**Background**

Cement and fertiliser plants load trucks with 50 kg bags by hand. We sell bagging machines to these plants from a catalogue and want to add a truck-loading palletizer: a four-axis robot arm on its own stand, with a bag gripper. The truck parks alongside; filled bags arrive at a roller table.

**Goals**

- Carry two 50 kg bags at once and keep them level throughout.
- Load 600 bags an hour.
- Set bags down up to 2.8 m from the turning axis, which covers a truck 2.5 m wide, and serve table and truck anywhere within a 300° swing.
- Last ten years at two shifts, about 4,800 hours a year.
- If mains or air fails, the arm stays where it is and the bags stay held.

**Constraints**

- Volume: 120 a year.
- Bags: filled, about 550 x 400 x 150 mm, soft, in woven or paper sacks.
- Roller table: two beds in line, centres 580 mm apart, each with 50 mm rollers at 110 mm pitch and a gap under the bag's middle.
- Trucks have sides up to 2.5 m high; the robot's mounting face must lie above them.
- The stand's footprint is at most 1.8 x 1.1 m. The control cabinet stands apart.
- The arm, without stand and gripper, goes up in one lift of at most 1.3 t.
- Tool flange: the pattern that bag grippers are sold for, ten M10 threads and two 10 mm dowel holes on a 160 mm circle.
- Supplies: 380 V three-phase, air at 6 bar.
- Site: a roofed yard with abrasive dust; the robot works inside a fence.

The maker has its own welding, machining, painting and assembly, and buys from foundries, forges, sheet-metal, gear, tube, plastics and rubber firms, and from catalogues for drives, pneumatics and electrics.

The designer's answer:

**195 kg, three metres out**

Two bags are 100 kg. I allow 95 kg for everything under the flange, so the arm is sized for 195 kg there. At 600 bags an hour a pair has 12 s. With one bag at a time that would be 6 s, and a half turn there and back already takes about 4 s, so the gripper carries two.

A gantry over the truck needs columns on both sides, and the footprint is 1.8 x 1.1 m. An arm fits it. The waist turns on a hollow drive. The shoulder sits 340 mm forward of it and 705 mm above the mounting face; the lower arm is 1,280 mm long, the forearm 1,400, and the flange axis lies 230 mm ahead of the wrist pivot. The links must stay 25° to 155° apart, or the linkage nears its dead points. At 76° of lean and 11° of droop that gives 340 + 1,242 + 1,374 + 230 = 3,186 mm.

The elbow motor could sit at the elbow. With its reducer it weighs about 90 kg, and 90 x 9.81 x 1.275 = 1,130 N m would land on the shoulder. I put it beside the shoulder instead, where it turns a 500 mm crank; a drive rod pulls the forearm's equally long tail.

The elbow drive then sees load and wrist, 235 x 9.81 x 1.4 = 3,230 N m. At 85° of lean the same weight asks 2,940 of the shoulder, and the links bring that to an estimated 4,895. A 35 N m motor through 180:1 at 80% gives 5,040, and the reducer is rated at 4,900. So both axes get the same 5.5 kW motor and two-stage cycloidal reducer, with 12,250 N m at peak, at 100°/s.

A counterweight would help the shoulder, but taking off half its torque at a 0.5 m lever needs 500 kg, which breaks the 1.3 t lift. I save weight further out instead. Forearm, triangle and wrist are cast in A356 aluminium. An iron forearm would weigh some 75 kg more and cost the shoulder another 900 N m or so, which it doesn't have. Lower arm, crank, drive rod, turret and base stay in ductile iron.

The waist uses the same motor through 28:116 teeth and a 36:1 reducer, 149:1 in all, for 120°/s and 3,920 N m. The load alone has 195 x 3.19² = 1,980 kg m² of inertia, the whole arm about 2,900. The 9,800 N m peak brings it to speed in about 0.6 s.

**Level bags without a pitch motor**

A pitch motor in the wrist would need its own reducer, brake and leads, and the bags would be level only while the control is right. Two more parallelograms do it mechanically. A rear rod ties a triangle at the elbow to the turret, and a front rod ties the wrist's horn to the triangle. The rear pins lie 320 mm back and 210 up from their pivots, the front ones 310 forward and 245 up. At these angles neither rod lines up with its pivot anywhere in the range; the smallest levers are 110 and 124 mm.

The drive rod has the hard life. At the elbow drive's peak, with the links 155° apart, it carries 12,250 / (0.5 x sin 159°) = 68 kN. Its bowed box, 129 x 72 with 9 mm walls, sees about 80 MPa across a core hole and some twice that at its rim; the iron yields at 320. Its 50 mm pins are quenched and tempered 42CrMo4. Every link pivot outside the shoulder has two tapered roller bearings, set by a shim pack, behind lip seals or caps against the dust. A needle bearing between crank and lower arm keeps the two shoulder drives in line.

The levelling rods are 70 x 40 x 4 tube, butt-welded to milled eyes. Ten years is 300 cycles an hour x 48,000 h = 14.4 million, so each weld goes through the full wall onto a backing spigot.

**Soft bags off a roller table**

Suction leaks on woven, dusty sacks, and squeezing the sides lets a soft bag sag. I lift from below. The rollers leave 60 mm gaps, so each of the four jaws has five tines, 44 wide at 110 pitch. An 80 mm cylinder swings each jaw through 90° and holds 175 N m when shut. Half a bag and half the press force, 736 N, ask 138 N m even at the tips; a stop at 1.5 g makes that 208, for which the end lock adds 200. A tine that lands on a roller alone takes about 1,010 N at its tip, some 500 MPa in its 38 x 8 neck and 720 beside its screw, so tines are 450 HB wear plate, which yields at 1,100.

Side plates leave 424 mm for the 400 mm bag. A 50 mm cylinder at 5 bar presses each bag down with 982 N through rubber. At the friction I assume, that holds 1,230 N against 980 when the waist brakes; dusty sacks have yet to show it.

**A stand above the truck's sides**

Sides of 2.5 m put the mounting face at 2.8 m. The tower is welded from 100 x 100 x 8 tube. The truck-side legs stand upright, so the truck can come close; the other two rake out by 13°. That sets the feet 1,312 mm apart instead of 680, against an overturning moment of about 11 kN m. Sideways they stay 680 apart, so 11 / 0.68 = 16 kN lifts one side. Half the weight of some 2.1 t takes off 10; the other 6 pull on eight of the sixteen M20 anchors, and more in a stop; the anchors must still be checked for your concrete.

**Making, wiring and building it**

At 120 a year, patterns and core boxes pay and metal dies for links this long don't, so the main links are sand-cast hollow. Openings in their walls carry the cores, and in both arms later pass the leads. Pins, sleeves and caps are turned, plates are laser-cut, and the tower is sawn and flame-cut. The waist gears are hobbed after quenching and tempering. Motors, reducers, bearings, cylinders, valves and connectors are bought.

Ten leads rise through a 68 mm tube in the waist. They are clamped in the base and again on the turret floor, which spreads the twist over 600 mm or more. The wrist's four run inside both arms and bend in free loops at shoulder, elbow and wrist. Openings that pass motor leads are wider than the 46 mm plugs, so a harness can be changed whole.

The waist goes together first, then the left shoulder reducer, lower arm and crank as a pair between the turret's cheeks, the rest of the two shoulder drives, forearm, drive rod, wrist and levelling rods. Four eye bolts lift the folded arm. Polyurethane stops catch the links up to 1° past their ranges; the waist's steel stop pin bends in a full-speed run-in and is renewed.

**Against the brief**

- Two 50 kg bags: to be tested at full lean. Elbow 3,230 of 4,900 N m; shoulder, by estimate, 4,895 of 4,900 at 85°, so acceleration there draws on the peak.
- Level bags: met, by rods as long as their arms, 1,280 and 1,400 mm; 1 mm of error tilts the bags by up to 0.5°.
- Reach: met in length, 3.19 m; missed for low layers, as the tines stop 1.82 m above the yard at 2.8 m out and 2.05 m at 1.2 m. Swing: met, 330° for 300°.
- 600 bags an hour: to be tested.
- Ten years: to be tested. I estimate 18 million cycles for the rod welds with the short spacer, and fewer with a longer one; the lives of drives and bearings must be worked out.
- Mains or air lost: missed with the forearm fully raised, where the stop may strain the wrist casting past its yield; elsewhere to be tested. The shoulder's and the elbow's brake each hold 72 x 180 = 12,960 N m; end locks and port checks hold jaws and presses.
- Mounting face: met, 2.80 m over 2.5. Footprint: met, 1.61 x 0.98 m in 1.8 x 1.1. Cabinet and fence: not in the model.
- One lift: about 1,150 kg by estimate, to be weighed.
- Bag sizes: met, 550 x 400 x 150 mm in 580 x 424 x 216. Tool pattern: met, ten M10 and two 10 mm holes on 160. Supplies: met, 380 V and 6 bar. How soft sacks sit on the tines: to be tested. Rollers: gaps met, with 8 mm beside each tine; the depth that the tines sweep below the bag, 136 mm, is to be tested. Dust: to be tested.
- 120 a year: the processes suit it; not costed.

Three weak spots have to be cured before release, and the others stay open. No cure is in the model yet: it still has the short tool spacer, the M10 screws under it, and the unstrengthened wrist, wrist reducer and levelling rods. The high tower costs depth: the shut tines get no lower than 1.44 m above the yard, 1.82 m at 2.8 m out and 2.05 m at 1.2 m, where a pair lies across the truck's near half. So the roller table has to stand at least 1.45 m high, and the first layers on a low truck floor fall. A longer tool spacer must bring the tines down to them; it has to fit into the 95 kg under the flange, which the gripper nearly fills already, and the lower load will strain levelling rods and wrist reducer harder whenever the waist swings or the arm brakes. The opening tines also sweep 136 mm below the bags, which have to be let go that far above any layer; can your sacks take that drop? The unbraced tower may sway at about 9 Hz; how far has to be worked out, and braces added if it costs time. If both arm brakes close with the forearm fully raised, the front rod may see 30 kN, and the wrist casting may yield a little at its inside corners. The bags hang from it, so wrist, wrist reducer and levelling rods must be made strong enough for such a stop, and for ten years' work, with the longer spacer and at no more load on the shoulder. The six screws under the tool spacer grip 6 x 43 kN x 0.15 x 0.04 m = 1,550 N m, less than the flange drive's 1,960 peak, so the controller limits that drive to 1,200. Load and gripper, some 30 kg m², still reach full speed in about 0.1 s. The wrist's brake knows no such limit: its 19 x 81 = 1,540 N m use up the grip, so that joint needs thicker screws.

To size the spacer I need the height of your lowest truck floor and of your roller table, with the free depth under its bags.

design.py (build123d, millimetres) builds the pieces and their assembly, and ends with product, the parts list, where each made piece names the folder of its shop programs. Its other words: bodies: what moves as one, the first standing still; joins: how the copies of a body hold; joints: a tree, each at 0 in the pose drawn; stops: copies that meet at the end of a range; loops: pins that close a linkage; couples: gears, screws, belts and cables; cables: drawn only; order: each copy with the way it comes from, and how far; show: about six seconds of the product at work; stands: false if it is held, hung or bolted down; mounted: what a wall, door or bench holds; carries: the load of its use; yearly: how many are made in a year; spec: the ratings, loads, sizes and flows of such a product; drives: what moves each axis; tools: tool points with their payload. Part 1 of 5:

FILE: design.py
"""Four-axis bag palletizer for truck loading, on its tower, with a twin tine gripper.

Links are drawn in a side frame: X along the link, Y across it, Z along the pivots toward the robot's right.
The levelling rods are on the left, at negative Z. A "face" is a plane whose normal points out of the metal.
"""

import functools
from dataclasses import dataclass
from math import acos, atan2, cos, degrees, hypot, pi, radians, sin, tan

from build123d import *


UP, DOWN, NORTH, SOUTH, EAST, WEST = (0, 0, 1), (0, 0, -1), (0, 1, 0), (0, -1, 0), (1, 0, 0), (-1, 0, 0)
PORT = 9.73  # G1/8
PITCH = {3: 0.5, 4: 0.7, 5: 0.8, 6: 1, 8: 1.25, PORT: 0.907, 10: 1.5, 12: 1.75, 16: 2, 20: 2.5, 24: 3}
CLEAR = {3: 3.4, 4: 4.5, 5: 5.5, 6: 6.6, 8: 9, 10: 11, 12: 13.5, 16: 17.5, 24: 26}
HEAD = {3: 5.5, 4: 7, 5: 8.5, 6: 10, 8: 13, 10: 16, 12: 18, 16: 24, 24: 36}
SOCKET = {3: 2.5, 4: 3, 5: 4, 6: 5, 8: 6, 10: 8, 12: 10, 16: 14, 24: 19}
SINK = 2.24  # ISO 10642 head, in thread diameters
DRAFT = 1.5
SLOPE = tan(radians(DRAFT))
SLIP = 0.03  # taken off every pilot and sliding seat; the seats that lie between a motor and its reducer are H7, so that no input gear stands more than this off its axis
PRESS_FIT = 0.04  # P7 seats for the bearings' outer rings, which turn under the load
ALLOY_FIT = 0.07  # those in aluminium, which lose 0.03 when 30 degrees warmer
EDGE_BREAK, PLATE_BREAK = 1, 0.5  # chamfers on the cut edges that a hand meets: of castings and flame-cut plate, and of laser-cut plate


def face(x, y, z, way):
    return Plane((x, y, z), x_dir=NORTH if way[0] else EAST, z_dir=way)


def slanted(x, y, z, angle):
    """A face of the side frame that looks at that angle from X."""
    return Plane((x, y, z), x_dir=UP, z_dir=(*polar(1, angle), 0))


def polar(r, angle):
    return r * cos(radians(angle)), r * sin(radians(angle))


def plus(a, b):
    return a[0] + b[0], a[1] + b[1]


def swung(at, angle):
    return plus(polar(at[0], angle), polar(at[1], angle + 90))


def ring(pcd, count, start=None):
    return [polar(pcd / 2, (180 / count if start is None else start) + 360 * k / count) for k in range(count)]


def grid(xs, ys):
    return [(x, y) for x in xs for y in ys]


@dataclass(frozen=True)
class Holes:
    """Equal holes in a face. kind: drilled, tapped, reamed, bored or milled. head: (d, depth) of a counterbore, or (d,) of a countersink.
    wall: how far the tap drill runs on through."""
    face: Plane
    d: float
    depth: float
    kind: str = "drilled"
    at: list = ((0, 0),)
    head: tuple = ()
    through: bool = False
    wall: float = 0

    def places(self, lift=0):
        return [self.face.location * Pos(x, y, lift) for x, y in self.at]

    def threads(self):
        return [{"male": False, "d": self.d, "pitch": PITCH[self.d], "from": tuple(a.position), "to": tuple(b.position)}
                for a, b in zip(self.places(), self.places(-self.depth))]


def tapped(on, at, m, depth, through=False):
    return Holes(on, m, depth, "tapped", at, through=through)


def grease_port(on, wall, at=((0, 0),)):
    return Holes(on, PORT, 14, "tapped", at, wall=wall)


def clearance(on, at, m, depth, head=()):
    return Holes(on, CLEAR[m], depth, "drilled", at, head, True)


def bored(on, d, depth, through=False):
    return Holes(on, d, depth, "bored", through=through)


TOWER_H = 2800
SHOULDER = (340, 705)  # J2 and J3: forward of the waist, above the mounting face
LOWER_L, FORE_L, CRANK_L = 1280, 1400, 500
TAIL_DROP = 4  # degrees between the forearm's line and its tail
REAR_LEVER, FRONT_LEVER = (-320, 210), (310, 245)  # short sides of the two levelling parallelograms; the rear rod clears the motor bell up to 92 degrees of lean
FLANGE_X = 230  # J4 ahead of the wrist pivot
BASE_YAW, WAIST_YAW, GRIPPER_YAW = 90, 186, 180
LEAN, DROOP = 9, 37  # lower arm forward of upright, forearm below level
TAIL = polar(CRANK_L, 180 + TAIL_DROP)
WAIST_RANGE, LEAN_RANGE, DROOP_RANGE, SPREAD_RANGE, OVERRUN = 165, (-40, 85), (-20, 110), (25, 155), 1  # spread: between the two arms; each stop is met OVERRUN past its range
# Zero gauges: a pin through the turret into base, lower arm and crank at this lean and droop, and a two-pin bridge from wrist to tool flange
ZERO_D, ZERO_LEAN, ZERO_DROOP, ZERO_WAIST_R, ZERO_ON_ARM, ZERO_ON_CRANK, ZERO_BOSS_R, ZERO_FACE = 8, -30, 0, 272, (188, 68), (180, 82), 18, 178

# ---- Tower
TUBE, TUBE_WALL, TUBE_R = 100, 8, 14
TOWER_TOP, TOP_T, TOP_HOLE, RAKE = 780, 30, 300, 13
BASE_SHIM_T = 2  # the welded top stays as rolled: the base is levelled on four shim packs, bedded in steel-filled epoxy
FLOOR_COVER_D, FLOOR_COVER_T, FLOOR_COVER_AT = 360, 3, ring(334, 6)  # under the top's hand hole
LEG_AT = (TOWER_TOP - TUBE) / 2
LEG_TOP = TOWER_H - TOP_T
TIERS = [LEG_TOP - TUBE / 2] + [2120 - 650 * k for k in range(4)]
FOOT, FOOT_T = 300, 25
ANCHOR_HOLES = Holes(face(0, 0, FOOT_T, UP), 22, FOOT_T, at=grid((-110, 110), (-110, 110)), through=True)  # M20 bonded anchors
GUSSET, GUSSET_T = [(0, 0), (90, 0), (90, 20), (20, 90), (0, 90)], 10
VENT_D = 6
CLIP_IN, CLIP_PITCH, CLIP_REACH, CLIP_T, CLIP_TIERS = 55, 70, 26, 1.5, (1, 2, 3)  # of the two trunk cables, on the cross rails
AIR_UNIT, AIR_UNIT_AT, AIR_UNIT_SCREWS, AIR_UNIT_TIER = (70, 190, 56), 290, (-30, 30), 2
BEARER, BEARER_WALL, BEARER_X = 40, 5, (-170, 250)
BOX, BOX_T, BOX_AT = (520, 420, 290), 1.5, (70, -70, TIERS[1] + TUBE / 2 + BEARER)
BOX_FLANGE, BOX_FLANGE_X, BOX_R = 25, (-256, 205), 1.5
BOX_FIXINGS = grid([x - BOX_AT[0] for x in BEARER_X], (-BOX[1] / 2 - 14, BOX[1] / 2 + 14))
BOX_OPENING, COVER, COVER_T, GASKET_T, GASKET_GAP, CLINCH_HOLE = (440, 210), (490, 260), 3, 3, 2, 6.4  # in the far side
COVER_SCREW_AT = grid((-233, -78, 78, 233), (-118, 118)) + grid((-233, 233), (0,))
DIN_RAIL, RAIL_Z, RAIL_STUD_AT = (430, 35, 7.5, 1), 110, grid((-203, 20, 203), (0,))  # TS 35 top-hat rail, facing the cover: length, width, height, sheet
POWER_STRIP, SIGNAL_STRIP = (-188, 16, 12), (36, 26, 6)  # start, blocks, pitch
TRAY_STUD, COVER_STUD, PANEL_STUD, STUD_D, LUG_T = (-60, 120), (-150, 0), (-60, 10), 6, 1  # earth
TRUNK_D, GLAND_D = (28, 18), (40, 32)  # power and signals, each with its own glands, clips, terminals and plug
GLAND_TOP, GLAND_SIDE, GLAND_PLAY = ((-40, -172), (-40, -100)), ((-60, 230), (20, 230)), 0.5

# ---- Base
BASE_R, BASE_WALL, BASE_H, DECK_Z, BASE_GAP, BASE_SEAT_Z, BASE_SEAT_R = 295, 18, 170, 142, 10, 175, 150
PAD_IN, PAD_OUT, PAD_T, PAD_SEAT = 150, 385, 32, 30
WING = [(250, 20), (505, 20), (505, 44, 20), (410, 124, 120), (315, 164, 80), (250, 164)]
WING_POCKET = [(250, -20), (480, -20), (480, 36, 12), (401, 106, 100), (312, DECK_Z - 2, 60), (250, DECK_Z - 2)]
WING_W, WING_WALL = 104, 17
BOLT_AT = [(sx * a, sy * b) for a, b in ((340, 215), (215, 340)) for sx, sy in grid((-1, 1), (-1, 1))]
PIN_AT = [(350, 168), (-350, -168)]
BASE_GASKET = (16, 18)  # foam strips under the rim, between the pads: width, free height
LIFT_AT, LIFT_BOSS_R, LIFT_BOSS_Z = ring(600, 4), 26, 124  # four M20 eye bolts and a spreader lift the folded arm, and come out afterwards
PANEL_X, PANEL_Z, PANEL, PANEL_T, PANEL_WINDOW = -302, 90, (260, 136), 3, (218, 112)
PANEL_SCREW_AT = grid((-121, 121), (-50, 0, 50))
POWER_SOCKET, SIGNAL_SOCKET, SOCKET_W = (-27, 112, 130), (27, 65, 83), 35  # housings of size 24B and 10B: height on the plate, cut-out, screw centres
AIR_AT, AIR_D, CELL_AT, CELL, CELL_HOLDER_D = (-88, -27), 20, (-88, 27), (14.5, 50.5), 20  # the AA cell is changed from outside, with the encoders powered
BOARD, BOARD_T, BOARD_AT, BOARD_HOLES, STANDOFF_H = (36, 84), 1.6, (89, 0), grid((-13, 13), (-37, 37)), 8
BOARD_PLUGS = [(0, 7), (0, -28), (0, 34)]  # encoder backup, brakes, cell
# The waist's stop pin hangs from the turret and meets an anvil on the base. It bears the drive's peak at 180 MPa; a run-in at full speed and reach,
# 6.8 kJ, bends it through 40 degrees at 160 kN, which the castings bear, and it is then renewed
STOP_PIN_R, STOP_PIN_D, STOP_PIN_Y, STOP_PIN_HEAD, BUFFER_D, BUFFER_H = 288, 50, (186, 376), (58, 5), 70, 45
ANVIL_X, ANVIL_W, ANVIL_Z = (-299, -245), 70, 215
BASE_TOP, BASE_DECK, BASE_SOLE = face(0, 0, BASE_SEAT_Z, UP), face(0, 0, DECK_Z - 2, DOWN), face(0, 0, 0, DOWN)
BASE_PANEL = face(PANEL_X, 0, PANEL_Z, WEST)
DECK_T = BASE_SEAT_Z - DECK_Z + 2
BASE_PILOT = bored(BASE_TOP, 100, DECK_T, True)
HUB_AT, TUBE_SCREW_AT = ring(240, 12), ring(124, 4)
BASE_HUB_HOLES = clearance(BASE_TOP, HUB_AT, 16, DECK_T)
BASE_TUBE_TAPS = tapped(BASE_DECK, TUBE_SCREW_AT, 6, 12)
BASE_BOLT_HOLES = clearance(face(0, 0, PAD_T, UP), BOLT_AT, 24, PAD_T, (48, PAD_T - PAD_SEAT))
BASE_PIN_HOLES = Holes(face(0, 0, PAD_T, UP), 16, PAD_T, "reamed", PIN_AT, through=True)
BASE_LIFT_TAPS = tapped(BASE_TOP, LIFT_AT, 20, 34)
BASE_ZERO = Holes(face(-ZERO_WAIST_R, 0, ANVIL_Z, UP), ZERO_D, 14, "reamed")
# Where a spigot centres a flange, one diamond dowel clocks it: the shank is pressed in, and the head is relieved toward the spigot. The screws' friction carries the torque
DIAMOND = (0.75, 1.4)  # diagonals of the rhombus that a head is ground to, in diameters
DOWEL_FIT = 0.035  # a u6 shank in a reamed H7 hole, so that the dowel neither turns nor drops out
# Grease goes in on each reducer's output side, passes through it, and leaves on the motor's side; a dowel clocks each output so that the ways line up
GREASE_WAY, HUB_DOWEL, HUB_DOWEL_OUT, WAIST_WAY_AT, WAIST_DOWEL_AT = 8, (10, 20), 6, [(92, 0)], [(120, 0)]
BASE_PORT = grease_port(BASE_DECK, DECK_T, WAIST_WAY_AT)
BASE_DOWEL = Holes(BASE_TOP, HUB_DOWEL[0], HUB_DOWEL[1] - HUB_DOWEL_OUT, "reamed", WAIST_DOWEL_AT)
BASE_EARTH_TAP = tapped(BASE_DECK, [polar(138, 150)], 6, 14)
BASE_PANEL_TAPS = tapped(BASE_PANEL, PANEL_SCREW_AT, 6, 12)
TOP_TAPS = tapped(face(0, 0, TOP_T, UP), BOLT_AT, 24, TOP_T, True)
TOP_PIN_HOLES = Holes(face(0, 0, TOP_T, UP), 16, TOP_T, "reamed", PIN_AT, through=True)
TOP_COVER_TAPS = tapped(face(0, 0, 0, DOWN), FLOOR_COVER_AT, 6, 12)

# ---- Waist drive, heights above the mounting face
WAIST_RATIO, WAIST_CASE_D, WAIST_FLANGE_D, WAIST_HUB_D = 36, 400, 485, 330
WAIST_FLANGE_Z, TURRET_Z, WAIST_CASE_TOP, WAIST_HUB_TOP, GEAR_Z = 245, 275, 305, 315, 345
WAIST_CASE_AT, GEAR_SCREW_AT, GEAR_BORE = ring(450, 24), ring(140, 6), 110
MODULE, GEAR_TEETH, PINION_TEETH, BACKLASH, GEAR_W, GEAR_WEB, GEAR_RIM_D = 2.5, 116, 28, 0.1, 25, 12, 256
PINION_BEARING = 105  # degrees from the arm, round to the right
PINION_AT = polar(MODULE * (GEAR_TEETH + PINION_TEETH) / 2, PINION_BEARING)
PINION_L, PINION_W, PINION_HUB, PINION_RELIEF = 121, 31, 56, (42, 46)
CABLE_TUBE_D, CABLE_TUBE_ID, CABLE_TUBE_L, TUBE_FLANGE_D, TUBE_FLANGE_T = 80, 68, 268, 140, 10
HUB_SPIGOT, TUBE_O_RING = 8, 92  # the O-ring lies between the reducer's spigot and a step of the cable tube

# ---- Turret (side frame: Y is up)
DRUM_R, DRUM_SOLE_R, DRUM_FLANGE_R, FLOOR_Y, GEAR_ROOM_R, GEAR_ROOM_Y, MOTOR_PAD_Y = 220, 246, 260, 405, 190, 380, 470
CHEEK_IN, CHEEK_OUT, CHEEK_SEAT, CHEEK_R = 190, 231, 235, 168
CHEEK_FRONT = [(335, 334, 200), (468, 365, 105), (500, 690, 30), (340, 800, 30)]
LEFT_CHEEK = [(-5, 362, 20), *CHEEK_FRONT, (200, 795, 200), (-62, 858, 20), (-62, 805, 30), (-5, 745, 120)]
RIGHT_CHEEK = [(-5, 362, 20), *CHEEK_FRONT, (222, 780, 30), (75, 430, 60), (-5, 402, 18)]
TUB_ROOM = [(-290, FLOOR_Y, 20), (225, FLOOR_Y, 30), (262, 368, 30), (445, 380, 80), (452, 505, 16), (560, 505, 20), (560, 1000, 40), (-290, 1000, 40)]
REAR_PIN = (SHOULDER[0] + REAR_LEVER[0], SHOULDER[1] + REAR_LEVER[1])
EAR = [(-50, 790), (270, 770), (250, 862, 60), (95, 868, 60), (60, 935), (-25, 935)]
EAR_R, LEVEL_IN, LEVEL_OUT = 56, 190, 222  # the two planes that carry the levelling pins
STOP_LUG_Y, STOP_LUG_X, STOP_LUG_W = TURRET_Z + 3, 332, 100
STOP_LUG = [(252, STOP_LUG_Y), (STOP_LUG_X, STOP_LUG_Y, 10), (STOP_LUG_X, 360), (205, 360), (205, 295), (240, 295)]
ZERO_EAR, ZERO_EAR_W = [(-250, STOP_LUG_Y + 1), (-232, 326), (-286, 292, 4), (-286, STOP_LUG_Y + 1, 3)], 28
TURRET_LIFT_AT = (215, 505)  # M16 hoist rings for the bare casting
MOTOR_PAD, MOTOR_PAD_T, MOTOR_TOWER_R, MOTOR_TOWER_Y, PINION_ROOM_R, PINION_ROOM_Y = 192, 30, 76, 316, 50, 334
CHEEK_SLOT = (320, 455, 90, 50)  # like every opening that a motor lead passes, wider than the 46 of its plug
SHOULDER_CASE_D, SHOULDER_FLANGE_D, SHOULDER_CASE_PCD = 284, 325, 304
SHOULDER_CASE_AT, KEEPER_AT = ring(SHOULDER_CASE_PCD, 16), ring(SHOULDER_CASE_PCD, 4)  # four sunk screws keep a reducer on its cheek while its bell is off
# Polyurethane of 95 Shore A stops lower arm and crank both ways, and the two arms against each other both ways
# The loaded arm rests on its block at 3.6 MPa, 13 with the drive's peak; a run-in at full speed, 1.9 kJ, squeezes it by a third and ends at 91.3 degrees
STOP_BLOCK, BLOCK_PLATE, BLOCK_SCREW_AT, BLOCK_Z = (130, 70, 48), 8, grid((-42, 42), (0,)), (-105, 75)
# Run into at full speed, each is squeezed by under a third: the arm pad takes 1.5 kJ at 152 kN, the stop pad under the crank 1 kJ at 152,
# the crank pad between the arms 0.9 kJ at 114, and the link pad on the forearm 0.3 kJ
ARM_PAD, STOP_PAD, CRANK_PAD, LINK_PAD, STOP_STUD = (80, 60), (80, 40), (70, 50), (70, 20), (10, 15)
HEEL, ARM_BACK, CRANK_BACK = (122, -132, -102), (315, 94.5, 88), (255, 87.5, 74)  # where a link strikes: x, y, and the way its face looks
FOLDED_ON_ARM, SPREAD_ON_ARM = (400, 90, 90), (838, 89.5, 90)
ARM_ENDS = (90 - LEAN_RANGE[1] - OVERRUN, 90 - LEAN_RANGE[0] + OVERRUN)
CRANK_ENDS = (180 + TAIL_DROP - DROOP_RANGE[1] - OVERRUN, 180 + TAIL_DROP - DROOP_RANGE[0] + OVERRUN)


def stop_seat(strike, angle, height, z, origin=SHOULDER):
    """The seat of a pad of that height, which a link strikes when it lies at that angle about origin."""
    x, y, looks = strike
    return slanted(*plus(origin, swung(plus((x, y), polar(height, looks)), angle)), z, angle + looks + 180)


BLOCK_SEATS = [stop_seat(HEEL, ARM_ENDS[0], STOP_BLOCK[2], z) for z in BLOCK_Z]
BLOCK_TAPS = [tapped(seat, BLOCK_SCREW_AT, 10, 20) for seat in BLOCK_SEATS]
BLOCK_LEDGE = ([(432, 505, 20), (453, 440), (472, 440)], -CHEEK_IN - 2, CHEEK_IN + 2)  # foot, z0, z1
STOP_SEATS = [stop_seat(ARM_BACK, ARM_ENDS[1], ARM_PAD[1], -114), stop_seat(CRANK_BACK, CRANK_ENDS[1] - OVERRUN / 2, STOP_PAD[1], 18)]
STOP_LUGS = [([(-54, 850, 10), (-54, 812, 10), (4, 748), (42, 770)], -CHEEK_IN - 2, -76), ([(114, 400), (212, 400)], -23, 59)]
# A buttress takes the arm pad's blow down the cheek, with 250 MPa at its root in iron of grade 500-7, which yields at 320: its two faces, and its edge as seen from behind (z, y)
BUTTRESS_X, BUTTRESS = (4, 42), [(-CHEEK_IN - 2, 450), (STOP_LUGS[0][2], 740), (STOP_LUGS[0][2], 790), (-CHEEK_IN - 2, 790)]
FOLDED_SEAT = stop_seat(FOLDED_ON_ARM, OVERRUN - SPREAD_RANGE[0] - TAIL_DROP, CRANK_PAD[1], 0, (0, 0))  # on the crank
SPREAD_ANGLE = 180 - SPREAD_RANGE[1] - OVERRUN
SPREAD_SEAT = stop_seat(SPREAD_ON_ARM, SPREAD_ANGLE, LINK_PAD[1], 0, polar(-LOWER_L, SPREAD_ANGLE))  # on the forearm's tail
FOLDED_TAP, SPREAD_TAP = (tapped(seat, [(0, 0)], STOP_STUD[0], STOP_STUD[1] + 3) for seat in (FOLDED_SEAT, SPREAD_SEAT))
TURRET_SOLE, TURRET_PAD = face(0, TURRET_Z, 0, SOUTH), face(PINION_AT[0], MOTOR_PAD_Y, PINION_AT[1], NORTH)
LEFT_SEAT, RIGHT_SEAT = face(*SHOULDER, -CHEEK_SEAT, DOWN), face(*SHOULDER, CHEEK_SEAT, UP)
STOP_TAPS = [tapped(seat, [(0, 0)], STOP_STUD[0], STOP_STUD[1] + 4) for seat in STOP_SEATS]
EAR_FACE = face(*REAR_PIN, -LEVEL_OUT, DOWN)


# ---- Servo motors with brake and encoder
@dataclass(frozen=True)
class Servo:
    square: float
    spigot: float
    pcd: float
    screw: int
    flange: float
    body: float
    length: float
    cap_d: float
    shaft: float
    shaft_l: float
    key: tuple  # width, height, length, depth in the shaft
    rotor_d: float
    bearing: tuple
    set_screw: int


BIG = Servo(180, 114.3, 200, 12, 18, 270, 330, 130, 35, 79, (10, 8, 56, 5), 96, (40, 80, 18), 8)
SMALL = Servo(130, 110, 145, 8, 14, 195, 238, 92, 22, 55, (6, 6, 40, 3.5), 66, (25, 52, 15), 6)
POWER_PLUG, ENCODER_PLUG, SOCKET_L, PLUG_GRIP = (40, 46, 62, 1.5), (16, 22, 42, 1), 22, 10  # thread, diameter, length, pitch
BIG_AT, SMALL_AT = ring(BIG.pcd, 4), ring(SMALL.pcd, 4)
TURRET_PILOT = bored(TURRET_SOLE, WAIST_CASE_D, WAIST_CASE_TOP - TURRET_Z + 2)
TURRET_CASE_TAPS = tapped(TURRET_SOLE, WAIST_CASE_AT, 12, 23)
# The cable guide turns with the leads and keeps them off the fixed tube's lip; its spigot backs the tube's seal, which comes out upward
TUBE_WAY_D, GUIDE_Y, GUIDE_D, GUIDE_T, GUIDE_SPIGOT, GUIDE_AT = 86, 416, 138, 10, 18, ring(120, 4)
TURRET_SEAL_SEAT = bored(face(0, GEAR_ROOM_Y - 2, 0, SOUTH), 100, GUIDE_Y - GEAR_ROOM_Y + 2, True)
GUIDE_TAPS = tapped(face(0, GUIDE_Y, 0, NORTH), GUIDE_AT, 6, 13)
TURRET_MOTOR_PILOT = bored(TURRET_PAD, BIG.spigot, 8)
TURRET_MOTOR_TAPS = tapped(TURRET_PAD, BIG_AT, BIG.screw, 20)
SHOULDER_SEAT_PLAY = 0.12  # a cheek only places its reducer: the bell, which centres the motor, has a pilot of its own on the case
ELBOW_SEAT_PLAY = 0.8  # the elbow's reducer floats in its cheek until the stub bearing has centred it on the shoulder's, and is screwed down then
CHEEK_BORES = [bored(seat, SHOULDER_CASE_D + play, CHEEK_SEAT - CHEEK_IN, True) for seat, play in ((LEFT_SEAT, SHOULDER_SEAT_PLAY), (RIGHT_SEAT, ELBOW_SEAT_PLAY))]
CHEEK_TAPS = [tapped(seat, SHOULDER_CASE_AT, 12, 28) for seat in (LEFT_SEAT, RIGHT_SEAT)]
KEEPER_TAPS = [tapped(seat, KEEPER_AT, 8, 19) for seat in (LEFT_SEAT, RIGHT_SEAT)]
TURRET_PORTS = [grease_port(face(0, 360, 0, WEST).rotated((0, -25, 0)).offset(DRUM_R + 2), 36), grease_port(face(-120, FLOOR_Y, -90, NORTH), FLOOR_Y - GEAR_ROOM_Y)]  # outlet and vent
TURRET_LIFT_TAPS = [tapped(face(*TURRET_LIFT_AT, side * CHEEK_OUT, (0, 0, side)), [(0, 0)], 16, CHEEK_OUT - CHEEK_IN, True) for side in (-1, 1)]
TURRET_ZEROS = [Holes(on, ZERO_D, depth, "reamed", through=True) for on, depth in (
    (face(-ZERO_WAIST_R, ZERO_EAR[0][1], 0, SOUTH), 26),
    (face(*plus(SHOULDER, swung(ZERO_ON_ARM, 90 - ZERO_LEAN)), 4 - LEVEL_OUT, DOWN), LEVEL_OUT - 4 - CHEEK_IN),
    (face(*plus(SHOULDER, swung(ZERO_ON_CRANK, 180 + TAIL_DROP - ZERO_DROOP)), CHEEK_OUT, UP), CHEEK_OUT - CHEEK_IN))]
# The wrist's harness is clamped on both sides of shoulder and elbow, and bends only in the free loop between each pair
HARNESS_CLAMP, HARNESS_Z, LANE_PITCH = (36, 84, 52), 40, 14
MOTOR_LEADS, ARM_LEADS = (14, 7), (11, 7, 8, 10)  # power, encoder; then also the valves' cable and the air hose


def lanes(count, pitch=LANE_PITCH):
    return [pitch * (k - (count - 1) / 2) for k in range(count)]


def clamp_screws(count, pitch=LANE_PITCH):
    """One lane outside the leads, on each side."""
    return grid((0,), lanes(count + 2, pitch)[::count + 1])


HARNESS_LANES, HARNESS_SCREW_AT = lanes(len(ARM_LEADS)), clamp_screws(len(ARM_LEADS))
# All ten leads are clamped in the base and again on the turret's floor, where the clamps also hold them down under the crank. The waist's twist
# is spread over 600 or more between the two, 275 degrees a metre, on cables and hose made for 360
LEFT_LEADS, RIGHT_LEADS = ARM_LEADS + MOTOR_LEADS, 2 * MOTOR_LEADS[::-1]  # wrist and shoulder; waist and elbow
FLOOR_CLAMPS = [tapped(Plane((x, FLOOR_Y, z), x_dir=(cos(radians(turn)), 0, sin(radians(turn))), z_dir=NORTH), clamp_screws(len(leads)), 6, 16)
                for x, z, turn, leads in ((100, -109, 0, LEFT_LEADS), (96, 104, 45, RIGHT_LEADS))]
BASE_CLAMP_H, BASE_CLAMP_PITCH = 84, 18
BASE_TIERS = {72: (ARM_LEADS[3], *3 * MOTOR_LEADS[:1], ARM_LEADS[0]), 54: (ARM_LEADS[2], *3 * MOTOR_LEADS[1:], ARM_LEADS[1])}  # below the deck: hose and power; signals
BASE_CLAMP_TAPS = tapped(face(-190, 0, DECK_Z, DOWN), clamp_screws(5, BASE_CLAMP_PITCH), 8, 19)
LOOP_FRONT, LOOP_TOP, LOOP_BOTTOM = 328, 545, 425  # at the shoulder the wrist's harness rolls in a U under the hub: 650 between its clamps, of which full lean takes 570

# ---- Shoulder drives, outward from the cheek's seat
SHOULDER_RATIO, SHOULDER_FLANGE_T, SHOULDER_CASE_END, CARRIER_D, CARRIER_END, CARRIER_SEAT = 180, 38, 50, 253, 54, 41
HUB_FACE, HUB_R, HUB_DISC, HUB_PILOT, CARRIER_AT = 180, 135, 44, 100, ring(200, 12)
BELL_FLANGE, BELL_H, BELL_NECK, BELL_PAD_R, BELL_ROOM = 28, 67, 137, 120, [(0, 0), (128, 0), (127, 16), (112, 32), (0, 32)]
BELL_CLOCK = 22.5  # turns the motor's plugs down and back
BELL_SOLE, BELL_PAD = face(0, 0, 0, DOWN), face(0, 0, BELL_H, UP)
BELL_PILOT = bored(BELL_SOLE, SHOULDER_CASE_D, 14)
BELL_RELIEF = Holes(face(0, 0, BELL_PILOT.depth, DOWN), CARRIER_D + 8, 5, "milled")  # 4 clear of the turning carrier
BELL_HOLES = clearance(face(0, 0, BELL_FLANGE, UP), SHOULDER_CASE_AT, 12, BELL_FLANGE)
BELL_MOTOR_PILOT = bored(BELL_PAD, BIG.spigot, BELL_H - BELL_ROOM[-1][1], True)
BELL_MOTOR_TAPS = tapped(BELL_PAD, BIG_AT, BIG.screw, 20)
BELL_PORTS = grease_port(BELL_PAD, BELL_H - BELL_ROOM[-1][1], ring(204, 2, 90))
O_CORD, O_GROOVE, O_DEPTH, O_GAP = 3, 4, 2.3, 5  # face groove round each motor's spigot

# ---- Pivots, greased for life. Bearings and seals: bore, outside, width
ELBOW_BEARING, FORK_BEARING, LEVEL_BEARING, STUB_BEARING = (70, 100, 20), (50, 80, 20), (40, 68, 19), (70, 100, 30)  # 32914, 32010, 32008, NA4914
ELBOW_SEAL, FORK_SEAL, LEVEL_SEAL = (80, 100, 10), (60, 80, 8), (50, 68, 7)
ELBOW_SEAT, FORK_SEAT, LEVEL_SEAT = (b[2] + s[2] + 1 for b, s in ((ELBOW_BEARING, ELBOW_SEAL), (FORK_BEARING, FORK_SEAL), (LEVEL_BEARING, LEVEL_SEAL)))
ELBOW_BORE, LEVEL_BORE, STUB_BORE = ELBOW_BEARING[1] - ALLOY_FIT, LEVEL_BEARING[1] - PRESS_FIT, STUB_BEARING[1] - PRESS_FIT
STUB_FIT = 0.025  # m5; the two fits take 0.05 of the needle bearing's C4 clearance of 0.09 to 0.125
# Every tapered pair is set by a DIN 988 shim pack between its pin's end and the washer or sleeve, which takes the screw's force.
# The pack is picked from the measured gap, 0.5 to 1.6 thick, for 0 to 0.05 of preload, and thinned after wear
SHIM_T, ELBOW_SHIM, FORK_SHIM, LEVEL_SHIM = 1, (56, 70), (40, 50), (28, 40)
ELBOW_SHOULDER, FORK_SHOULDER, LEVEL_SHOULDER = 92, 72, 62  # milled: they clear the cages, and leave a lip of each cup for a puller
LUG, FORK_IN, FORK_OUT, EYE_R = 38, 41, 66, 62  # half widths of the wrist and drive rod pivots
ELBOW_HUB, ELBOW_IN, ELBOW_OUT, ELBOW_R = 70, 75, 130, 80
TRIANGLE_IN, TRIANGLE_SEAT = 145, 26
FORK_PIN_AT, ELBOW_PIN_AT, LEVEL_PIN_AT, LEVEL_CAP_AT, ELBOW_CAP_AT, STUB_AT = ring(80, 4), ring(110, 6), ring(71, 4), ring(82, 4), ring(118, 4), ring(126, 6)
FORK_FLANGE, ELBOW_FLANGE, LEVEL_FLANGE, WASHER_T, CAP_T = 8, 12, 10, 10, 13
FORK_SLEEVE_END, ELBOW_SLEEVE_END = 26, 30
EYE_W, EYE_GAP, ROD_EYE_R, EYE_NECK, EYE_SPIGOT, ROD_TUBE = 56, 2, 48, 95, (30, 61), (70, 40, 4)
# A rod's tube is butt-welded to its eyes through its whole wall: the MAG weld fills a root gap that the spigot backs all round (ISO 9692-1), and is dressed flush
ROOT_GAP, EYE_SPIGOT_R = 6, 4
ROD_TUBE_X = EYE_NECK + ROOT_GAP
LEVEL_CAP_SEAT = 23
STUB_FACE, STUB_FLANGE, CRANK_FACE = 32, 14, 2


def lug_bores(x, y, fit):
    """Seats for two tapered bearings and their seals, and the shoulder between them."""
    return [bored(face(x, y, -LUG, DOWN), FORK_BEARING[1] - fit, FORK_SEAT), bored(face(x, y, LUG, UP), FORK_BEARING[1] - fit, FORK_SEAT),
            Holes(face(x, y, LUG - FORK_SEAT, UP), FORK_SHOULDER, 2 * (LUG - FORK_SEAT), "milled", through=True)]


def fork_bores(x):
    """Both ears' bores, and the threads for the pin's flange."""
    left, right = face(x, 0, -FORK_OUT, DOWN), face(x, 0, FORK_OUT, UP)
    return [bored(left, FORK_SEAL[0], FORK_OUT - FORK_IN, True), bored(right, FORK_SEAL[0], FORK_OUT - FORK_IN, True), tapped(left, FORK_PIN_AT, 8, FORK_OUT - FORK_IN, True)]


def pin_seat(on):
    return [bored(on, LEVEL_BEARING[0], LEVEL_OUT - LEVEL_IN, True), tapped(on, LEVEL_PIN_AT, 8, 19)]


def hub_bores(on):
    return [bored(on, HUB_PILOT, HUB_DISC, True), tapped(on, CARRIER_AT, 16, 28)]


CARRIER_WAY_AT, CARRIER_DOWEL_AT, CARRIER_SPIGOT = [(-72, 0)], [(100, 0)], 6


def hub_ways(on):
    """A hub's grease inlet, the way from it to the reducer, and the seat of its dowel."""
    rim = face(1 - HUB_R, 0, on.offset(-HUB_DISC / 2).origin.Z, WEST)
    return [grease_port(rim, HUB_R + CARRIER_WAY_AT[0][0] + 4), Holes(on, GREASE_WAY, HUB_DISC / 2 - 1, at=CARRIER_WAY_AT, through=True),
            Holes(on, HUB_DOWEL[0], HUB_DOWEL[1] - HUB_DOWEL_OUT, "reamed", CARRIER_DOWEL_AT)]


EAR_SEAT = pin_seat(EAR_FACE)

# ---- Cast links. Rows: x, y0, y1, z0, z1; openings: x, y, length, width
LOWER_ROWS = [(0, -128, 128, -174, -36), (130, -120, 120, -174, -36), (280, -94, 94, -164, -34), (420, -90, 90, -108, 66), (530, -89, 89, -100, 100),
              (800, -89, 89, -102, 102), (1000, -95, 93, -118, 118), (1150, -94, 92, -126, 126), (LOWER_L, -74, 74, -126, 126)]
LOWER_WALL, LOWER_CORNER, LOWER_PARTING = 14, 22, -70
LOWER_OPENINGS = [(480, 0, 92, 60), (790, 0, 92, 60)]
LOWER_FORK = [(880, -44, 40), (970, -54, 200), (1030, -ELBOW_IN, 80), (1420, -ELBOW_IN), (1420, ELBOW_IN), (1030, ELBOW_IN, 80), (970, 54, 200), (880, 44, 40)]
LOWER_CABLE_WAY = (215, -100, 110, 76)  # in the back wall: x, z, length, width
LOWER_ANVIL = (275, 455, 64)  # the back wall is twice as thick where it strikes the pads: from, to, inner face
LOWER_HUB = hub_bores(face(0, 0, -HUB_FACE, DOWN))
LOWER_WAYS = hub_ways(LOWER_HUB[0].face)
LOWER_ZERO = Holes(face(*ZERO_ON_ARM, -ZERO_FACE, DOWN), ZERO_D, 23, "reamed", through=True)
LOWER_HEEL, CRANK_HEEL = [(205, -104), (195, -94), (80, -100)], [(132, 10), (70, -100)]  # the heels' feet
LOWER_CLAMPS = [tapped(face(75, 130, LOWER_CABLE_WAY[1] + 5, NORTH), HARNESS_SCREW_AT, 6, 27, True), tapped(face(1080, 0, 128, UP), HARNESS_SCREW_AT, 6, 21, True)]
LOWER_STUB = [bored(face(0, 0, -STUB_FACE, UP), HUB_PILOT, 26, True), tapped(face(0, 0, -STUB_FACE, UP), STUB_AT, 10, 19)]
LOWER_ELBOW = [bored(face(LOWER_L, 0, -ELBOW_OUT, DOWN), ELBOW_SEAL[0], ELBOW_OUT - ELBOW_IN, True), bored(face(LOWER_L, 0, ELBOW_OUT, UP), ELBOW_SEAL[0], ELBOW_OUT - ELBOW_IN, True),
               tapped(face(LOWER_L, 0, -ELBOW_OUT, DOWN), ELBOW_PIN_AT, 8, 17)]

# On its stop the crank passes 24 or more above the leads that arch out of the waist
CRANK_ROWS = [(0, -112, 118, 8, 168), (120, -84, 116, 8, 156), (220, -44, 97, -8, 86), (320, -36, 69, -34, 36), (410, -44, 57, -35, 35), (CRANK_L, -56, 56, -35, 35)]
CRANK_WALL, CRANK_CORNER, CRANK_PARTING, CRANK_BOSS_R = 12, 12, 21, 72
CRANK_CORE_WAY = (345, 0, 70, 30)  # in the underside
CRANK_HUB = hub_bores(face(0, 0, HUB_FACE, UP))
CRANK_WAYS = hub_ways(CRANK_HUB[0].face)
CRANK_ZERO = Holes(face(*ZERO_ON_CRANK, ZERO_FACE, UP), ZERO_D, 16, "reamed")
FOLDED_LUG, SPREAD_LUG = ([(478, -44), (382, -30)], -32, 32), ([(-385, -42), (-440, -30), (-490, -80)], -32, 32)
CRANK_STUB = bored(face(0, 0, CRANK_FACE, DOWN), STUB_BORE, STUB_BEARING[2])
CRANK_EYE = lug_bores(CRANK_L, 0, PRESS_FIT)

DRIVE_ROWS = [(0, -56, 56, -63, 63), (130, -50, 80, -63, 63), (230, -28, 106, -58, 58), (350, -6, 124, -40, 40), (500, -2, 127, -36, 36),
              (800, -6, 120, -36, 36), (950, -22, 114, -42, 42), (1050, -40, 102, -58, 58), (1150, -56, 70, -63, 63), (LOWER_L, -56, 56, -63, 63)]
DRIVE_WALL, DRIVE_CORNER, DRIVE_FORK = 9, 14, 205
DRIVE_CORE_WAYS = [(500, 0, 70, 30), (780, 0, 70, 30)]  # in the front wall
DRIVE_ENDS = [fork_bores(0), fork_bores(LOWER_L)]

FORE_ROWS = [(TAIL[0], -90, 20, -35, 35), (-400, -74, 66, -35, 35), (-250, -45, 116, -38, 38), (-120, -46, 146, -55, 55), (0, -55, 160, -66, 66), (120, -36, 163, -67, 67),
             (300, -12, 162, -67, 67), (550, -4, 157, -65, 65), (800, -10, 140, -61, 61), (1100, -28, 106, -55, 55), (1220, -40, 88, -58, 58), (1300, -52, 74, -63, 63), (FORE_L, -56, 56, -63, 63)]
FORE_WALL, FORE_CORNER, FORE_HUB_R = 15, 18, 86
FORE_FORK, FORE_FORK_ROOT, CROSS_WALL_WAY = 90, 20, 30  # a cross wall with a cored way closes the box behind the fork, and keeps it square under the wrist's twist
FORE_OPENINGS = [(345, 96, 155, 52), (710, 78, 160, 48), (1085, 45, 100, 52)]
FORE_CORE_WAY = (-290, 0, 70, 32)  # in the underside
FORE_CLAMP = tapped(face(215, FORE_OPENINGS[0][1], 70, UP), HARNESS_SCREW_AT, 6, 19, True)
FORE_ELBOW = [bored(face(0, 0, -ELBOW_HUB, DOWN), ELBOW_BORE, ELBOW_SEAT), bored(face(0, 0, ELBOW_HUB, UP), ELBOW_BORE, ELBOW_SEAT)]
FORE_SHOULDERS = [Holes(seat.face.offset(-ELBOW_SEAT), ELBOW_SHOULDER, ELBOW_HUB - ELBOW_SEAT, "milled", through=True) for seat in FORE_ELBOW]
FORE_TAIL, FORE_WRIST = lug_bores(*TAIL, ALLOY_FIT), fork_bores(FORE_L)
ELBOW_CORE, CRANK_CORE = 86, 92  # as-cast ways through the elbow's hubs and the crank's

TRIANGLE = [(-325, 245), (-50, 236, 400), (305, 282), (332, 212), (180, 118, 250), (62, -25), (-62, -25), (-170, 84, 250), (-338, 176)]
TRIANGLE_WINDOW = [(-165, 176, 12), (5, 88, 24), (145, 198, 12)]
TRIANGLE_WEB, TRIANGLE_HUB_R, PIN_BOSS_R = (-219, -194), 76, 50
TRIANGLE_HUB = [bored(face(0, 0, -TRIANGLE_IN, UP), ELBOW_BORE, ELBOW_SEAT), bored(face(0, 0, -LEVEL_OUT, DOWN), ELBOW_BORE, TRIANGLE_SEAT),
                tapped(face(0, 0, -LEVEL_OUT, DOWN), ELBOW_CAP_AT, 6, 14)]
TRIANGLE_SHOULDER = Holes(TRIANGLE_HUB[0].face.offset(-ELBOW_SEAT), ELBOW_SHOULDER, LEVEL_OUT - TRIANGLE_IN - ELBOW_SEAT - TRIANGLE_SEAT, "milled", through=True)
TRIANGLE_REAR, TRIANGLE_FRONT = pin_seat(face(*REAR_LEVER, -LEVEL_OUT, DOWN)), pin_seat(face(*FRONT_LEVER, -LEVEL_IN, UP))

# ---- Wrist
HORN_FACE = LEVEL_IN - 2 * (LEVEL_FLANGE + EYE_GAP) - EYE_W
HORN = [(72, -92, 14), (356, -116, 16), (356, 245), (272, 262), (72, 66, 22)]
HORN_WINDOW = [(112, -26, 14), (282, -26, 14), (282, 146, 26)]
HORN_WEB = (-107, -81)
WRIST_NECK = [(0, -56, 56, -35, 35), (60, -94, 30, -36, 36), (150, -118, -54, -58, 58)]
WRIST_DECK = [(80, -90, 12), (170, -101, 200), (340, -103, 8), (340, -56, 8), (80, -54, 12)]
NECK_ROOM = [(55, -38, 28, 13), (110, -64, 22, 21), (170, -90, 13, 32)]  # the neck is a closed box, cored from the barrel: x, y, half height, half width
WRIST_DRUM_R, WRIST_BARREL_R, WRIST_TOP, WRIST_STEP, WRIST_SOLE, WRIST_ROOM_R, WRIST_ROOF = 104, 100, -48, -122, -228, 74, -76
WRIST_RATIO, WRIST_CASE_D, WRIST_FLANGE_D, WRIST_FLANGE_T, WRIST_OUTPUT_D, WRIST_OUTPUT_END = 81, 160, 190, 18, 134, 40
WRIST_CASE_AT, WRIST_OUTPUT_AT = ring(174, 12), ring(100, 6)
WRIST_PAD, WRIST_FOOT = face(FLANGE_X, WRIST_TOP, 0, NORTH), face(FLANGE_X, WRIST_SOLE, 0, SOUTH)
WRIST_LUG, HORN_SEAT = lug_bores(0, 0, ALLOY_FIT), pin_seat(face(*FRONT_LEVER, -HORN_FACE, DOWN))
WRIST_MOTOR_SEAT = [bored(WRIST_PAD, SMALL.spigot, WRIST_TOP - WRIST_ROOF, True), tapped(WRIST_PAD, SMALL_AT, SMALL.screw, 20)]
WRIST_REDUCER_SEAT = [bored(WRIST_FOOT, WRIST_CASE_D, 24), tapped(WRIST_FOOT, WRIST_CASE_AT, 8, 21)]
WRIST_PORTS = [grease_port(face(FLANGE_X, y, r, UP), r - WRIST_ROOM_R + 1) for y, r in ((-185, WRIST_BARREL_R), (-95, WRIST_DRUM_R))]  # outlet and vent
WRIST_ZERO = Holes(face(FLANGE_X, WRIST_SOLE + 14, WRIST_BARREL_R - 1.5, UP), ZERO_D, 10, "reamed")
HOSE_CLAMP, HOSE_CLAMP_TAP = (30, 36, 27), tapped(face(WRIST_DECK[2][0], -80, 0, EAST), [(0, 0)], 6, 16)

# ---- Grommets: length, width, and the holes (x, y, d) that grip the cables. They are about 1 mm larger all round than their cast openings
GROMMET_T, SLIT = 12, 0.5
CHEEK_GROMMET = (CHEEK_SLOT[2] + 2, CHEEK_SLOT[3] + 2, [(14 - 28 * k, 0, d) for k, d in enumerate(MOTOR_LEADS)])
ARM_GROMMET = (LOWER_CABLE_WAY[2] + 4, LOWER_CABLE_WAY[3] + 2, [(0, y, d) for y, d in zip(HARNESS_LANES, ARM_LEADS)])
STAGGERED = [(16 * k - 24, 8 * k - 12, d) for k, d in enumerate(ARM_LEADS)]
UPPER_GROMMET = (LOWER_OPENINGS[1][2] - 4, LOWER_OPENINGS[1][3] - 4, STAGGERED)
ELBOW_GROMMET = (FORE_OPENINGS[0][2] - 1, FORE_OPENINGS[0][3] - 1, STAGGERED)
WRIST_GROMMET = (*FORE_OPENINGS[-1][2:], [(18 * k - 27, 0, d) for k, d in enumerate(ARM_LEADS)])

# ---- Tool flange: the palletizers' pattern that bag grippers are sold for, a 160 bolt circle with ten M10 and two 10 mm dowel holes
TOOL_D, TOOL_T, TOOL_PILOT, TOOL_DOWEL_AT = 184, 20, 60, ring(160, 2, 0)
TOOL_AT = [p for k, p in enumerate(ring(160, 12, 0)) if k % 6]
TOOL_FACE = face(0, 0, TOOL_T, UP)
TOOL_HOLES = [clearance(TOOL_FACE, WRIST_OUTPUT_AT, 10, TOOL_T, (18, 11)), tapped(TOOL_FACE, TOOL_AT, 10, TOOL_T, True), Holes(TOOL_FACE, 10, TOOL_T, "reamed", TOOL_DOWEL_AT, through=True)]
TOOL_WAY, TOOL_WAY_D, TOOL_ZERO_BEARING, OUTPUT_DOWEL_AT = (61, 15), 6, 105, [(-50, 0)]  # the grease way's radius and bearing
TOOL_WAYS = [grease_port(slanted(*polar(TOOL_D / 2, TOOL_WAY[1]), TOOL_T / 2, TOOL_WAY[1]), TOOL_D / 2 - TOOL_WAY[0] + 2),
             Holes(face(*polar(*TOOL_WAY), 0, DOWN), TOOL_WAY_D, TOOL_T / 2 - 1, through=True), Holes(TOOL_FACE, HUB_DOWEL[0], TOOL_T, "reamed", OUTPUT_DOWEL_AT, through=True),
             Holes(slanted(*polar(TOOL_D / 2, TOOL_ZERO_BEARING), TOOL_T / 2, TOOL_ZERO_BEARING), ZERO_D, 10, "reamed")]

SPACER_D, SPACER_L, SPACER_FLANGE, SPACER_BORE, SPACER_SPIGOT, SPACER_AT = 104, 82, 12, 44, 6, ring(80, 6)
TOOL_DOWEL, MOUNT_DOWEL, SPACER_DOWEL_OUT = (10, 24), (10, 20), 10  # the spacer has a spigot at each end, and so one diamond dowel
SPACER_HOLES = [clearance(face(0, 0, 0, DOWN), TOOL_AT, 10, SPACER_FLANGE), Holes(face(0, 0, 0, DOWN), TOOL_DOWEL[0], SPACER_FLANGE, "reamed", TOOL_DOWEL_AT[:1], through=True)]
SPACER_TAPS, MOUNT_DOWEL_AT = tapped(face(0, 0, SPACER_L, UP), SPACER_AT, 10, 24), [(40, 0)]
SPACER_DOWELS = Holes(face(0, 0, SPACER_L, UP), MOUNT_DOWEL[0], SPACER_DOWEL_OUT + 2, "reamed", MOUNT_DOWEL_AT)

# ---- Gripper: X along the beams, z = 0 on top of them
BEAM, BEAM_Y, SLOT = (1050, 40, 80), 90, (8.2, 4.5, 20, 7.5)  # slot 8 profile: mouth, lip, chamber width and depth
BEAM_HOLLOW = [(-16, -5), (-5, -13), (5, -13), (16, -5), (16, 5), (5, 13), (-5, 13), (-16, 5)]
BEAM_CAP_T, BEAM_CAP_PLUG = 3, 12  # caps cover the sawn ends, and are pressed into the hollow
MOUNT, MOUNT_T, MOUNT_AT = (400, 220), 15, grid((-180, -60, 60, 180), (-BEAM_Y, BEAM_Y))
MOUNT_WASHER, MOUNT_WASHER_T = (10.5, 20), 2  # ISO 7089, 300 HV: they keep the heads of the six screws that carry the flange's torque out of the aluminium
VALVE, VALVE_X, VALVE_AT = (70, 120, 46), 160, grid((-22, 22), (-45, 45))
MOUNT_FACE = face(0, 0, MOUNT_T, UP)
MOUNT_HOLES = [clearance(MOUNT_FACE, MOUNT_AT, 8, MOUNT_T), clearance(MOUNT_FACE, SPACER_AT, 10, MOUNT_T),
               tapped(face(VALVE_X, 0, MOUNT_T, UP), VALVE_AT, 5, MOUNT_T, True), Holes(MOUNT_FACE, MOUNT_DOWEL[0], MOUNT_DOWEL[1] - SPACER_DOWEL_OUT, "reamed", MOUNT_DOWEL_AT),
               bored(MOUNT_FACE, TOOL_PILOT, MOUNT_T, True)]
SET_X, HANGER_X, HANGER_T = 290, 57, 15
SIDE_Y, SIDE_TOP, SIDE_PLATE, SIDE_T = 218, -160, (560, 160), 6  # leaves 424 for a bag of 400
SIDE_WINDOW, SIDE_WINDOW_AT, SIDE_SCREW_Z = (48, 86), grid((-118, 118), (-222,)), (-182, -278)
SHAFT_AT, SHAFT_D, SHAFT_L, SHAFT_FLAT, TRUNNION_Z, TRUNNION_D = (242, -320), 25, 500, 9, -87, 20
LEG_W, BAR_Z, EAR_W, SEAT_HALF = 2 * (SHAFT_AT[0] - SIDE_Y), -134, 26, 140  # the edge that a hanger sits on is milled square to its bores, this far each way
# The cylinder swings a jaw through 90 degrees, with 192 N m at most. Shut, the air holds 175 N m and the end lock 200; bag and press ask 121, in a lift at 0.5 g 141, in a stop at 1.5 g 182
JAW_STROKE, LEVER_PIN = 80, (58, -25)
TRUNNION_AT = (SHAFT_AT[0] + LEVER_PIN[0], TRUNNION_Z)
HANGER_SIDE = [(SIDE_Y, BAR_Z, 16), (SIDE_Y, SHAFT_AT[1] - LEG_W / 2, 22), (SIDE_Y + LEG_W, SHAFT_AT[1] - LEG_W / 2, 22), (SIDE_Y + LEG_W, -160, 20),
               (TRUNNION_AT[0] + EAR_W, TRUNNION_Z - 12, 20), (TRUNNION_AT[0] + EAR_W, TRUNNION_Z + EAR_W, 22), (TRUNNION_AT[0] - 16, TRUNNION_Z + EAR_W, 22), (SHAFT_AT[0], -BEAM[2], 20)]
HANGER = HANGER_SIDE + [(-x, y, r) for x, y, r in reversed(HANGER_SIDE)]
BUSH, TRUNNION_BUSH, BUSH_FLANGE = (28, 35), (23, 30), 1.5  # outside and flange
PRESS_AT, PHOTOCELL_AT = grid((-40, 40), (-96, -122)), (165, -107)
HANGER_FACE = face(0, 0, HANGER_T, UP)
HANGER_HOLES = [Holes(HANGER_FACE, BUSH[0], HANGER_T, "bored", grid((-SHAFT_AT[0], SHAFT_AT[0]), SHAFT_AT[1:]), through=True),
                Holes(HANGER_FACE, TRUNNION_BUSH[0], HANGER_T, "bored", grid((-TRUNNION_AT[0], TRUNNION_AT[0]), TRUNNION_AT[1:]), through=True),
                clearance(HANGER_FACE, PRESS_AT + grid((-PHOTOCELL_AT[0], PHOTOCELL_AT[0]), PHOTOCELL_AT[1:]), 8, HANGER_T)]
HANGER_BEAM_HOLES = clearance(face(0, -BEAM[2], HANGER_T / 2, NORTH), grid((-BEAM_Y, BEAM_Y), (0,)), 8, -BEAM[2] - BAR_Z)
HANGER_DOWEL, HANGER_DOWEL_Y = (5, 12), 14  # place each hanger on the beams, beside their slots
HANGER_DOWELS = Holes(HANGER_BEAM_HOLES.face, HANGER_DOWEL[0], 7.5, "reamed", grid((-BEAM_Y - HANGER_DOWEL_Y, BEAM_Y + HANGER_DOWEL_Y), (0,)))
BEAM_DOWELS = Holes(face(0, HANGER_DOWEL_Y, -BEAM[2] / 2, DOWN), HANGER_DOWEL[0] + 0.2, 5.5, "reamed",
                    [(a + b * (HANGER_X + HANGER_T / 2), 0) for a, b in grid((-SET_X, SET_X), (-1, 1))])
HANGER_LEG_HOLES = [clearance(face(side * (SIDE_Y + LEG_W), 0, HANGER_T / 2, (side, 0, 0)), grid(SIDE_SCREW_Z, (0,)), 6, LEG_W) for side in (-1, 1)]
SIDE_SCREWS = clearance(face(0, 0, SIDE_T, UP), grid((-HANGER_X - HANGER_T / 2, HANGER_X + HANGER_T / 2), SIDE_SCREW_Z), 6, SIDE_T, (SINK * 6,))
# One tine that lands on a roller takes its cylinder's whole torque: 510 MPa in the neck and 720 beside the screw, against a yield of 1,100
TINE_W, TINE_BLADE, TINE_T, TINE_R, TINE_UP, TINE_DROP, TINE_REACH, TINE_SCREW = 38, 44, 8, 28, 14, 74, 205, 10
TINE_HALF = [(TINE_W / 2, -1), (TINE_W / 2, 45, 40), (TINE_BLADE / 2, 70, 40), (TINE_BLADE / 2, TINE_REACH, 14)]
TINE_X = [110 * k for k in range(-2, 3)]
TINE_SLOT, KEY = TINE_W + 0.6, (8, 7, 32, 4)  # the slot takes a plated tine that is cut 0.5 over its width
LEVER_X, LEVER_T, LEVER_HUB_R, LEVER_EYE_R, LEVER_PIN_D = 20, 35, 22, 18, 20
KEY_X = (-LEVER_X - LEVER_T / 2, LEVER_X + LEVER_T / 2)
SHAFT_TAPS = tapped(face(0, 0, SHAFT_FLAT, UP), grid(TINE_X, (0,)), TINE_SCREW, SHAFT_FLAT + SHAFT_D / 2, True)
LEVER_HOLES = [Holes(face(0, 0, LEVER_T, UP), d, LEVER_T, "reamed", [at], through=True) for d, at in ((SHAFT_D, (0, 0)), (LEVER_PIN_D, LEVER_PIN))]
LEVER_TAP = tapped(face(LEVER_PIN[0] + LEVER_EYE_R, LEVER_PIN[1], LEVER_T / 2, EAST), [(0, 0)], 6, LEVER_EYE_R - LEVER_PIN_D / 2, True)
JAW_BORE, JAW_BARREL, JAW_ROD = 80, (95, -55, 153), 25  # ISO 15552: square, front and rear from the trunnion
# Pressed with 982 N under rubber (friction 0.8, and 0.3 on the tines) a bag holds 1,230 N lengthwise. Full waist speed at full reach asks 760, and 980 while the waist's
# brake stops it; the checks on the ports keep the press down when the mains or the air fails
PRESS_BORE, PRESS_BODY, PRESS_Z, PRESS_STROKE, PRESS_HEAD, PRESS_PAD_T = 50, (64, 134, 145), -150, 100, 10, 5
PRESS_X = -HANGER_X + PRESS_BODY[0] / 2
PRESS_PLATE, PRESS_T, PRESS_R, PRESS_LIP, PRESS_SCREW_AT = (420, 220), 3, 4.5, (24, 45), grid((-14, 14), (-42, 42))


# ================================================================ shapes that many pieces share
def outline(corners):
    """A sketch through corners (x, y) or (x, y, radius)."""
    with BuildSketch() as sketch:
        Polygon(*[c[:2] for c in corners], align=None)
        for x, y, *radius in corners:
            if radius:
                fillet(sketch.vertices().sort_by_distance((x, y, 0))[0], radius[0])
    return sketch.sketch


def chamfered(profile):
    """The corners of a turned profile; a corner (r, z, c) is broken by c."""
    points = []
    for k, (r, z, *c) in enumerate(profile):
        for other in (profile[k - 1], profile[(k + 1) % len(profile)]) if c else ():
            step = c[0] / hypot(other[0] - r, other[1] - z)
            points.append((r + (other[0] - r) * step, z + (other[1] - z) * step))
        points += [] if c else [(r, z)]
    return points


def turned(profile):
    with BuildPart() as part:
        with BuildSketch(Plane.XZ):
            Polygon(*chamfered(profile), align=None)
        revolve()
    return part.part


def sleeve(inside, outside, z0, z1):
    return turned([(inside / 2, z0), (outside / 2, z0), (outside / 2, z1), (inside / 2, z1)])


def hole_profile(h):
    r, lead = h.d / 2, {"bored": 1, "reamed": 0.5}.get(h.kind, 0)
    mouth = [(r + lead, 0), (r, -lead)] if lead else [(r, 0)]
    if len(h.head) == 2:
        mouth = [(h.head[0] / 2, 0), (h.head[0] / 2, -h.head[1]), (r, -h.head[1])]
    elif h.head:
        mouth = [(h.head[0] / 2, 0), (r, r - h.head[0] / 2)]
    depth = h.depth + h.through
    floor = [(r, -depth), (0, -depth)]
    if h.kind == "tapped" and not h.through:
        core, (end, tip) = r - PITCH[h.d] / 2, (-h.wall - 1, 31) if h.wall else (-depth - 3 * PITCH[h.d], 20)
        floor = [(r, -depth), (core, -depth), (core, end), (0, end - core * tan(radians(tip)))]
    elif h.kind == "reamed" and not h.through:
        floor = [(r, -depth), (0, -depth - r * tan(radians(31)))]
    return [(0, 0), *mouth, *floor]


def drill(*patterns):
    """Cuts holes in the part that is being built."""
    add([place * shape for h in patterns for shape in [turned(hole_profile(h))] for place in h.places()], mode=Mode.SUBTRACT)


def rims(shape, on):
    """The outlines of the shape's faces that lie in that plane, the largest last."""
    return [flat.outer_wire() for flat in shape.faces().filter_by(on).sort_by(SortBy.AREA) if on.contains(flat.center(), 0.001)]


def o_groove(on, spigot):
    inside = round(spigot) + 2 * O_GAP
    return on.location * sleeve(inside, inside + 2 * O_GROOVE, -O_DEPTH, 0)


def boss(at, r, z0, z1, parting=0, edge=4, bevel=False):
    """A cast barrel along Z that leans in from the parting, with round or bevelled edges."""
    mid = min(max(parting, z0), z1)
    side = [(r - SLOPE * (mid - z0), z0), *([(r, mid)] if z0 < mid < z1 else []), (r - SLOPE * (z1 - mid), z1)]
    if edge:
        side = [(*p, edge) if p[1] != mid else p for p in side]
    profile = [(0, z0), *side, (0, z1)]
    with BuildPart() as part:
        revolve(Plane.XZ * outline(chamfered(profile) if bevel else profile))
    return Pos(*at) * part.part


def slab(shape, z0, z1, parting=0, edge=0, angle=DRAFT):
    """A cast plate of that outline, drafted both ways from the parting."""
    halves = []
    for height in (z1 - parting, z0 - parting):
        if height:
            with BuildPart() as half:
                extrude(shape, abs(height), dir=UP)
                if angle:
                    draft([f for f in half.faces() if abs(f.normal_at().Z) < 0.5], Plane.XY, angle)
                if edge:
                    fillet(half.edges().group_by(Axis.Z)[-1], edge)
            halves.append(half.part if height > 0 else half.part.mirror(Plane.XY))
    with BuildPart() as part:
        add(halves)
    return Pos(0, 0, parting) * part.part


def oval(x, y, length, width):
    with BuildSketch() as sketch:
        with Locations((x, y)):
            SlotOverall(length, width)
    return sketch.sketch


def panel(x0, x1, y0, y1, r):
    return outline([(x0, y0, r), (x1, y0, r), (x1, y1, r), (x0, y1, r)])


def faired(rows, count=22):
    """Rows at even steps, on curves that pass through the given rows and never overshoot them."""
    rates = [[(v - u) / (b[0] - a[0]) for u, v in zip(a, b)] for a, b in zip(rows, rows[1:])]
    slopes = [rates[0], *([2 * p * q / (p + q) if p * q > 0 else 0 for p, q in zip(a, b)] for a, b in zip(rates, rates[1:])), rates[-1]]
    for i in range(count):
        x = rows[0][0] + (rows[-1][0] - rows[0][0]) * i / (count - 1)
        k = max(j for j in range(len(rows) - 1) if rows[j][0] <= x)
        h = rows[k + 1][0] - rows[k][0]
        t = (x - rows[k][0]) / h
        yield [(1 + 2 * t) * (1 - t) ** 2 * a + t * (1 - t) ** 2 * h * p + t * t * (3 - 2 * t) * b + t * t * (t - 1) * h * q
               for a, b, p, q in zip(rows[k], rows[k + 1], slopes[k], slopes[k + 1])]
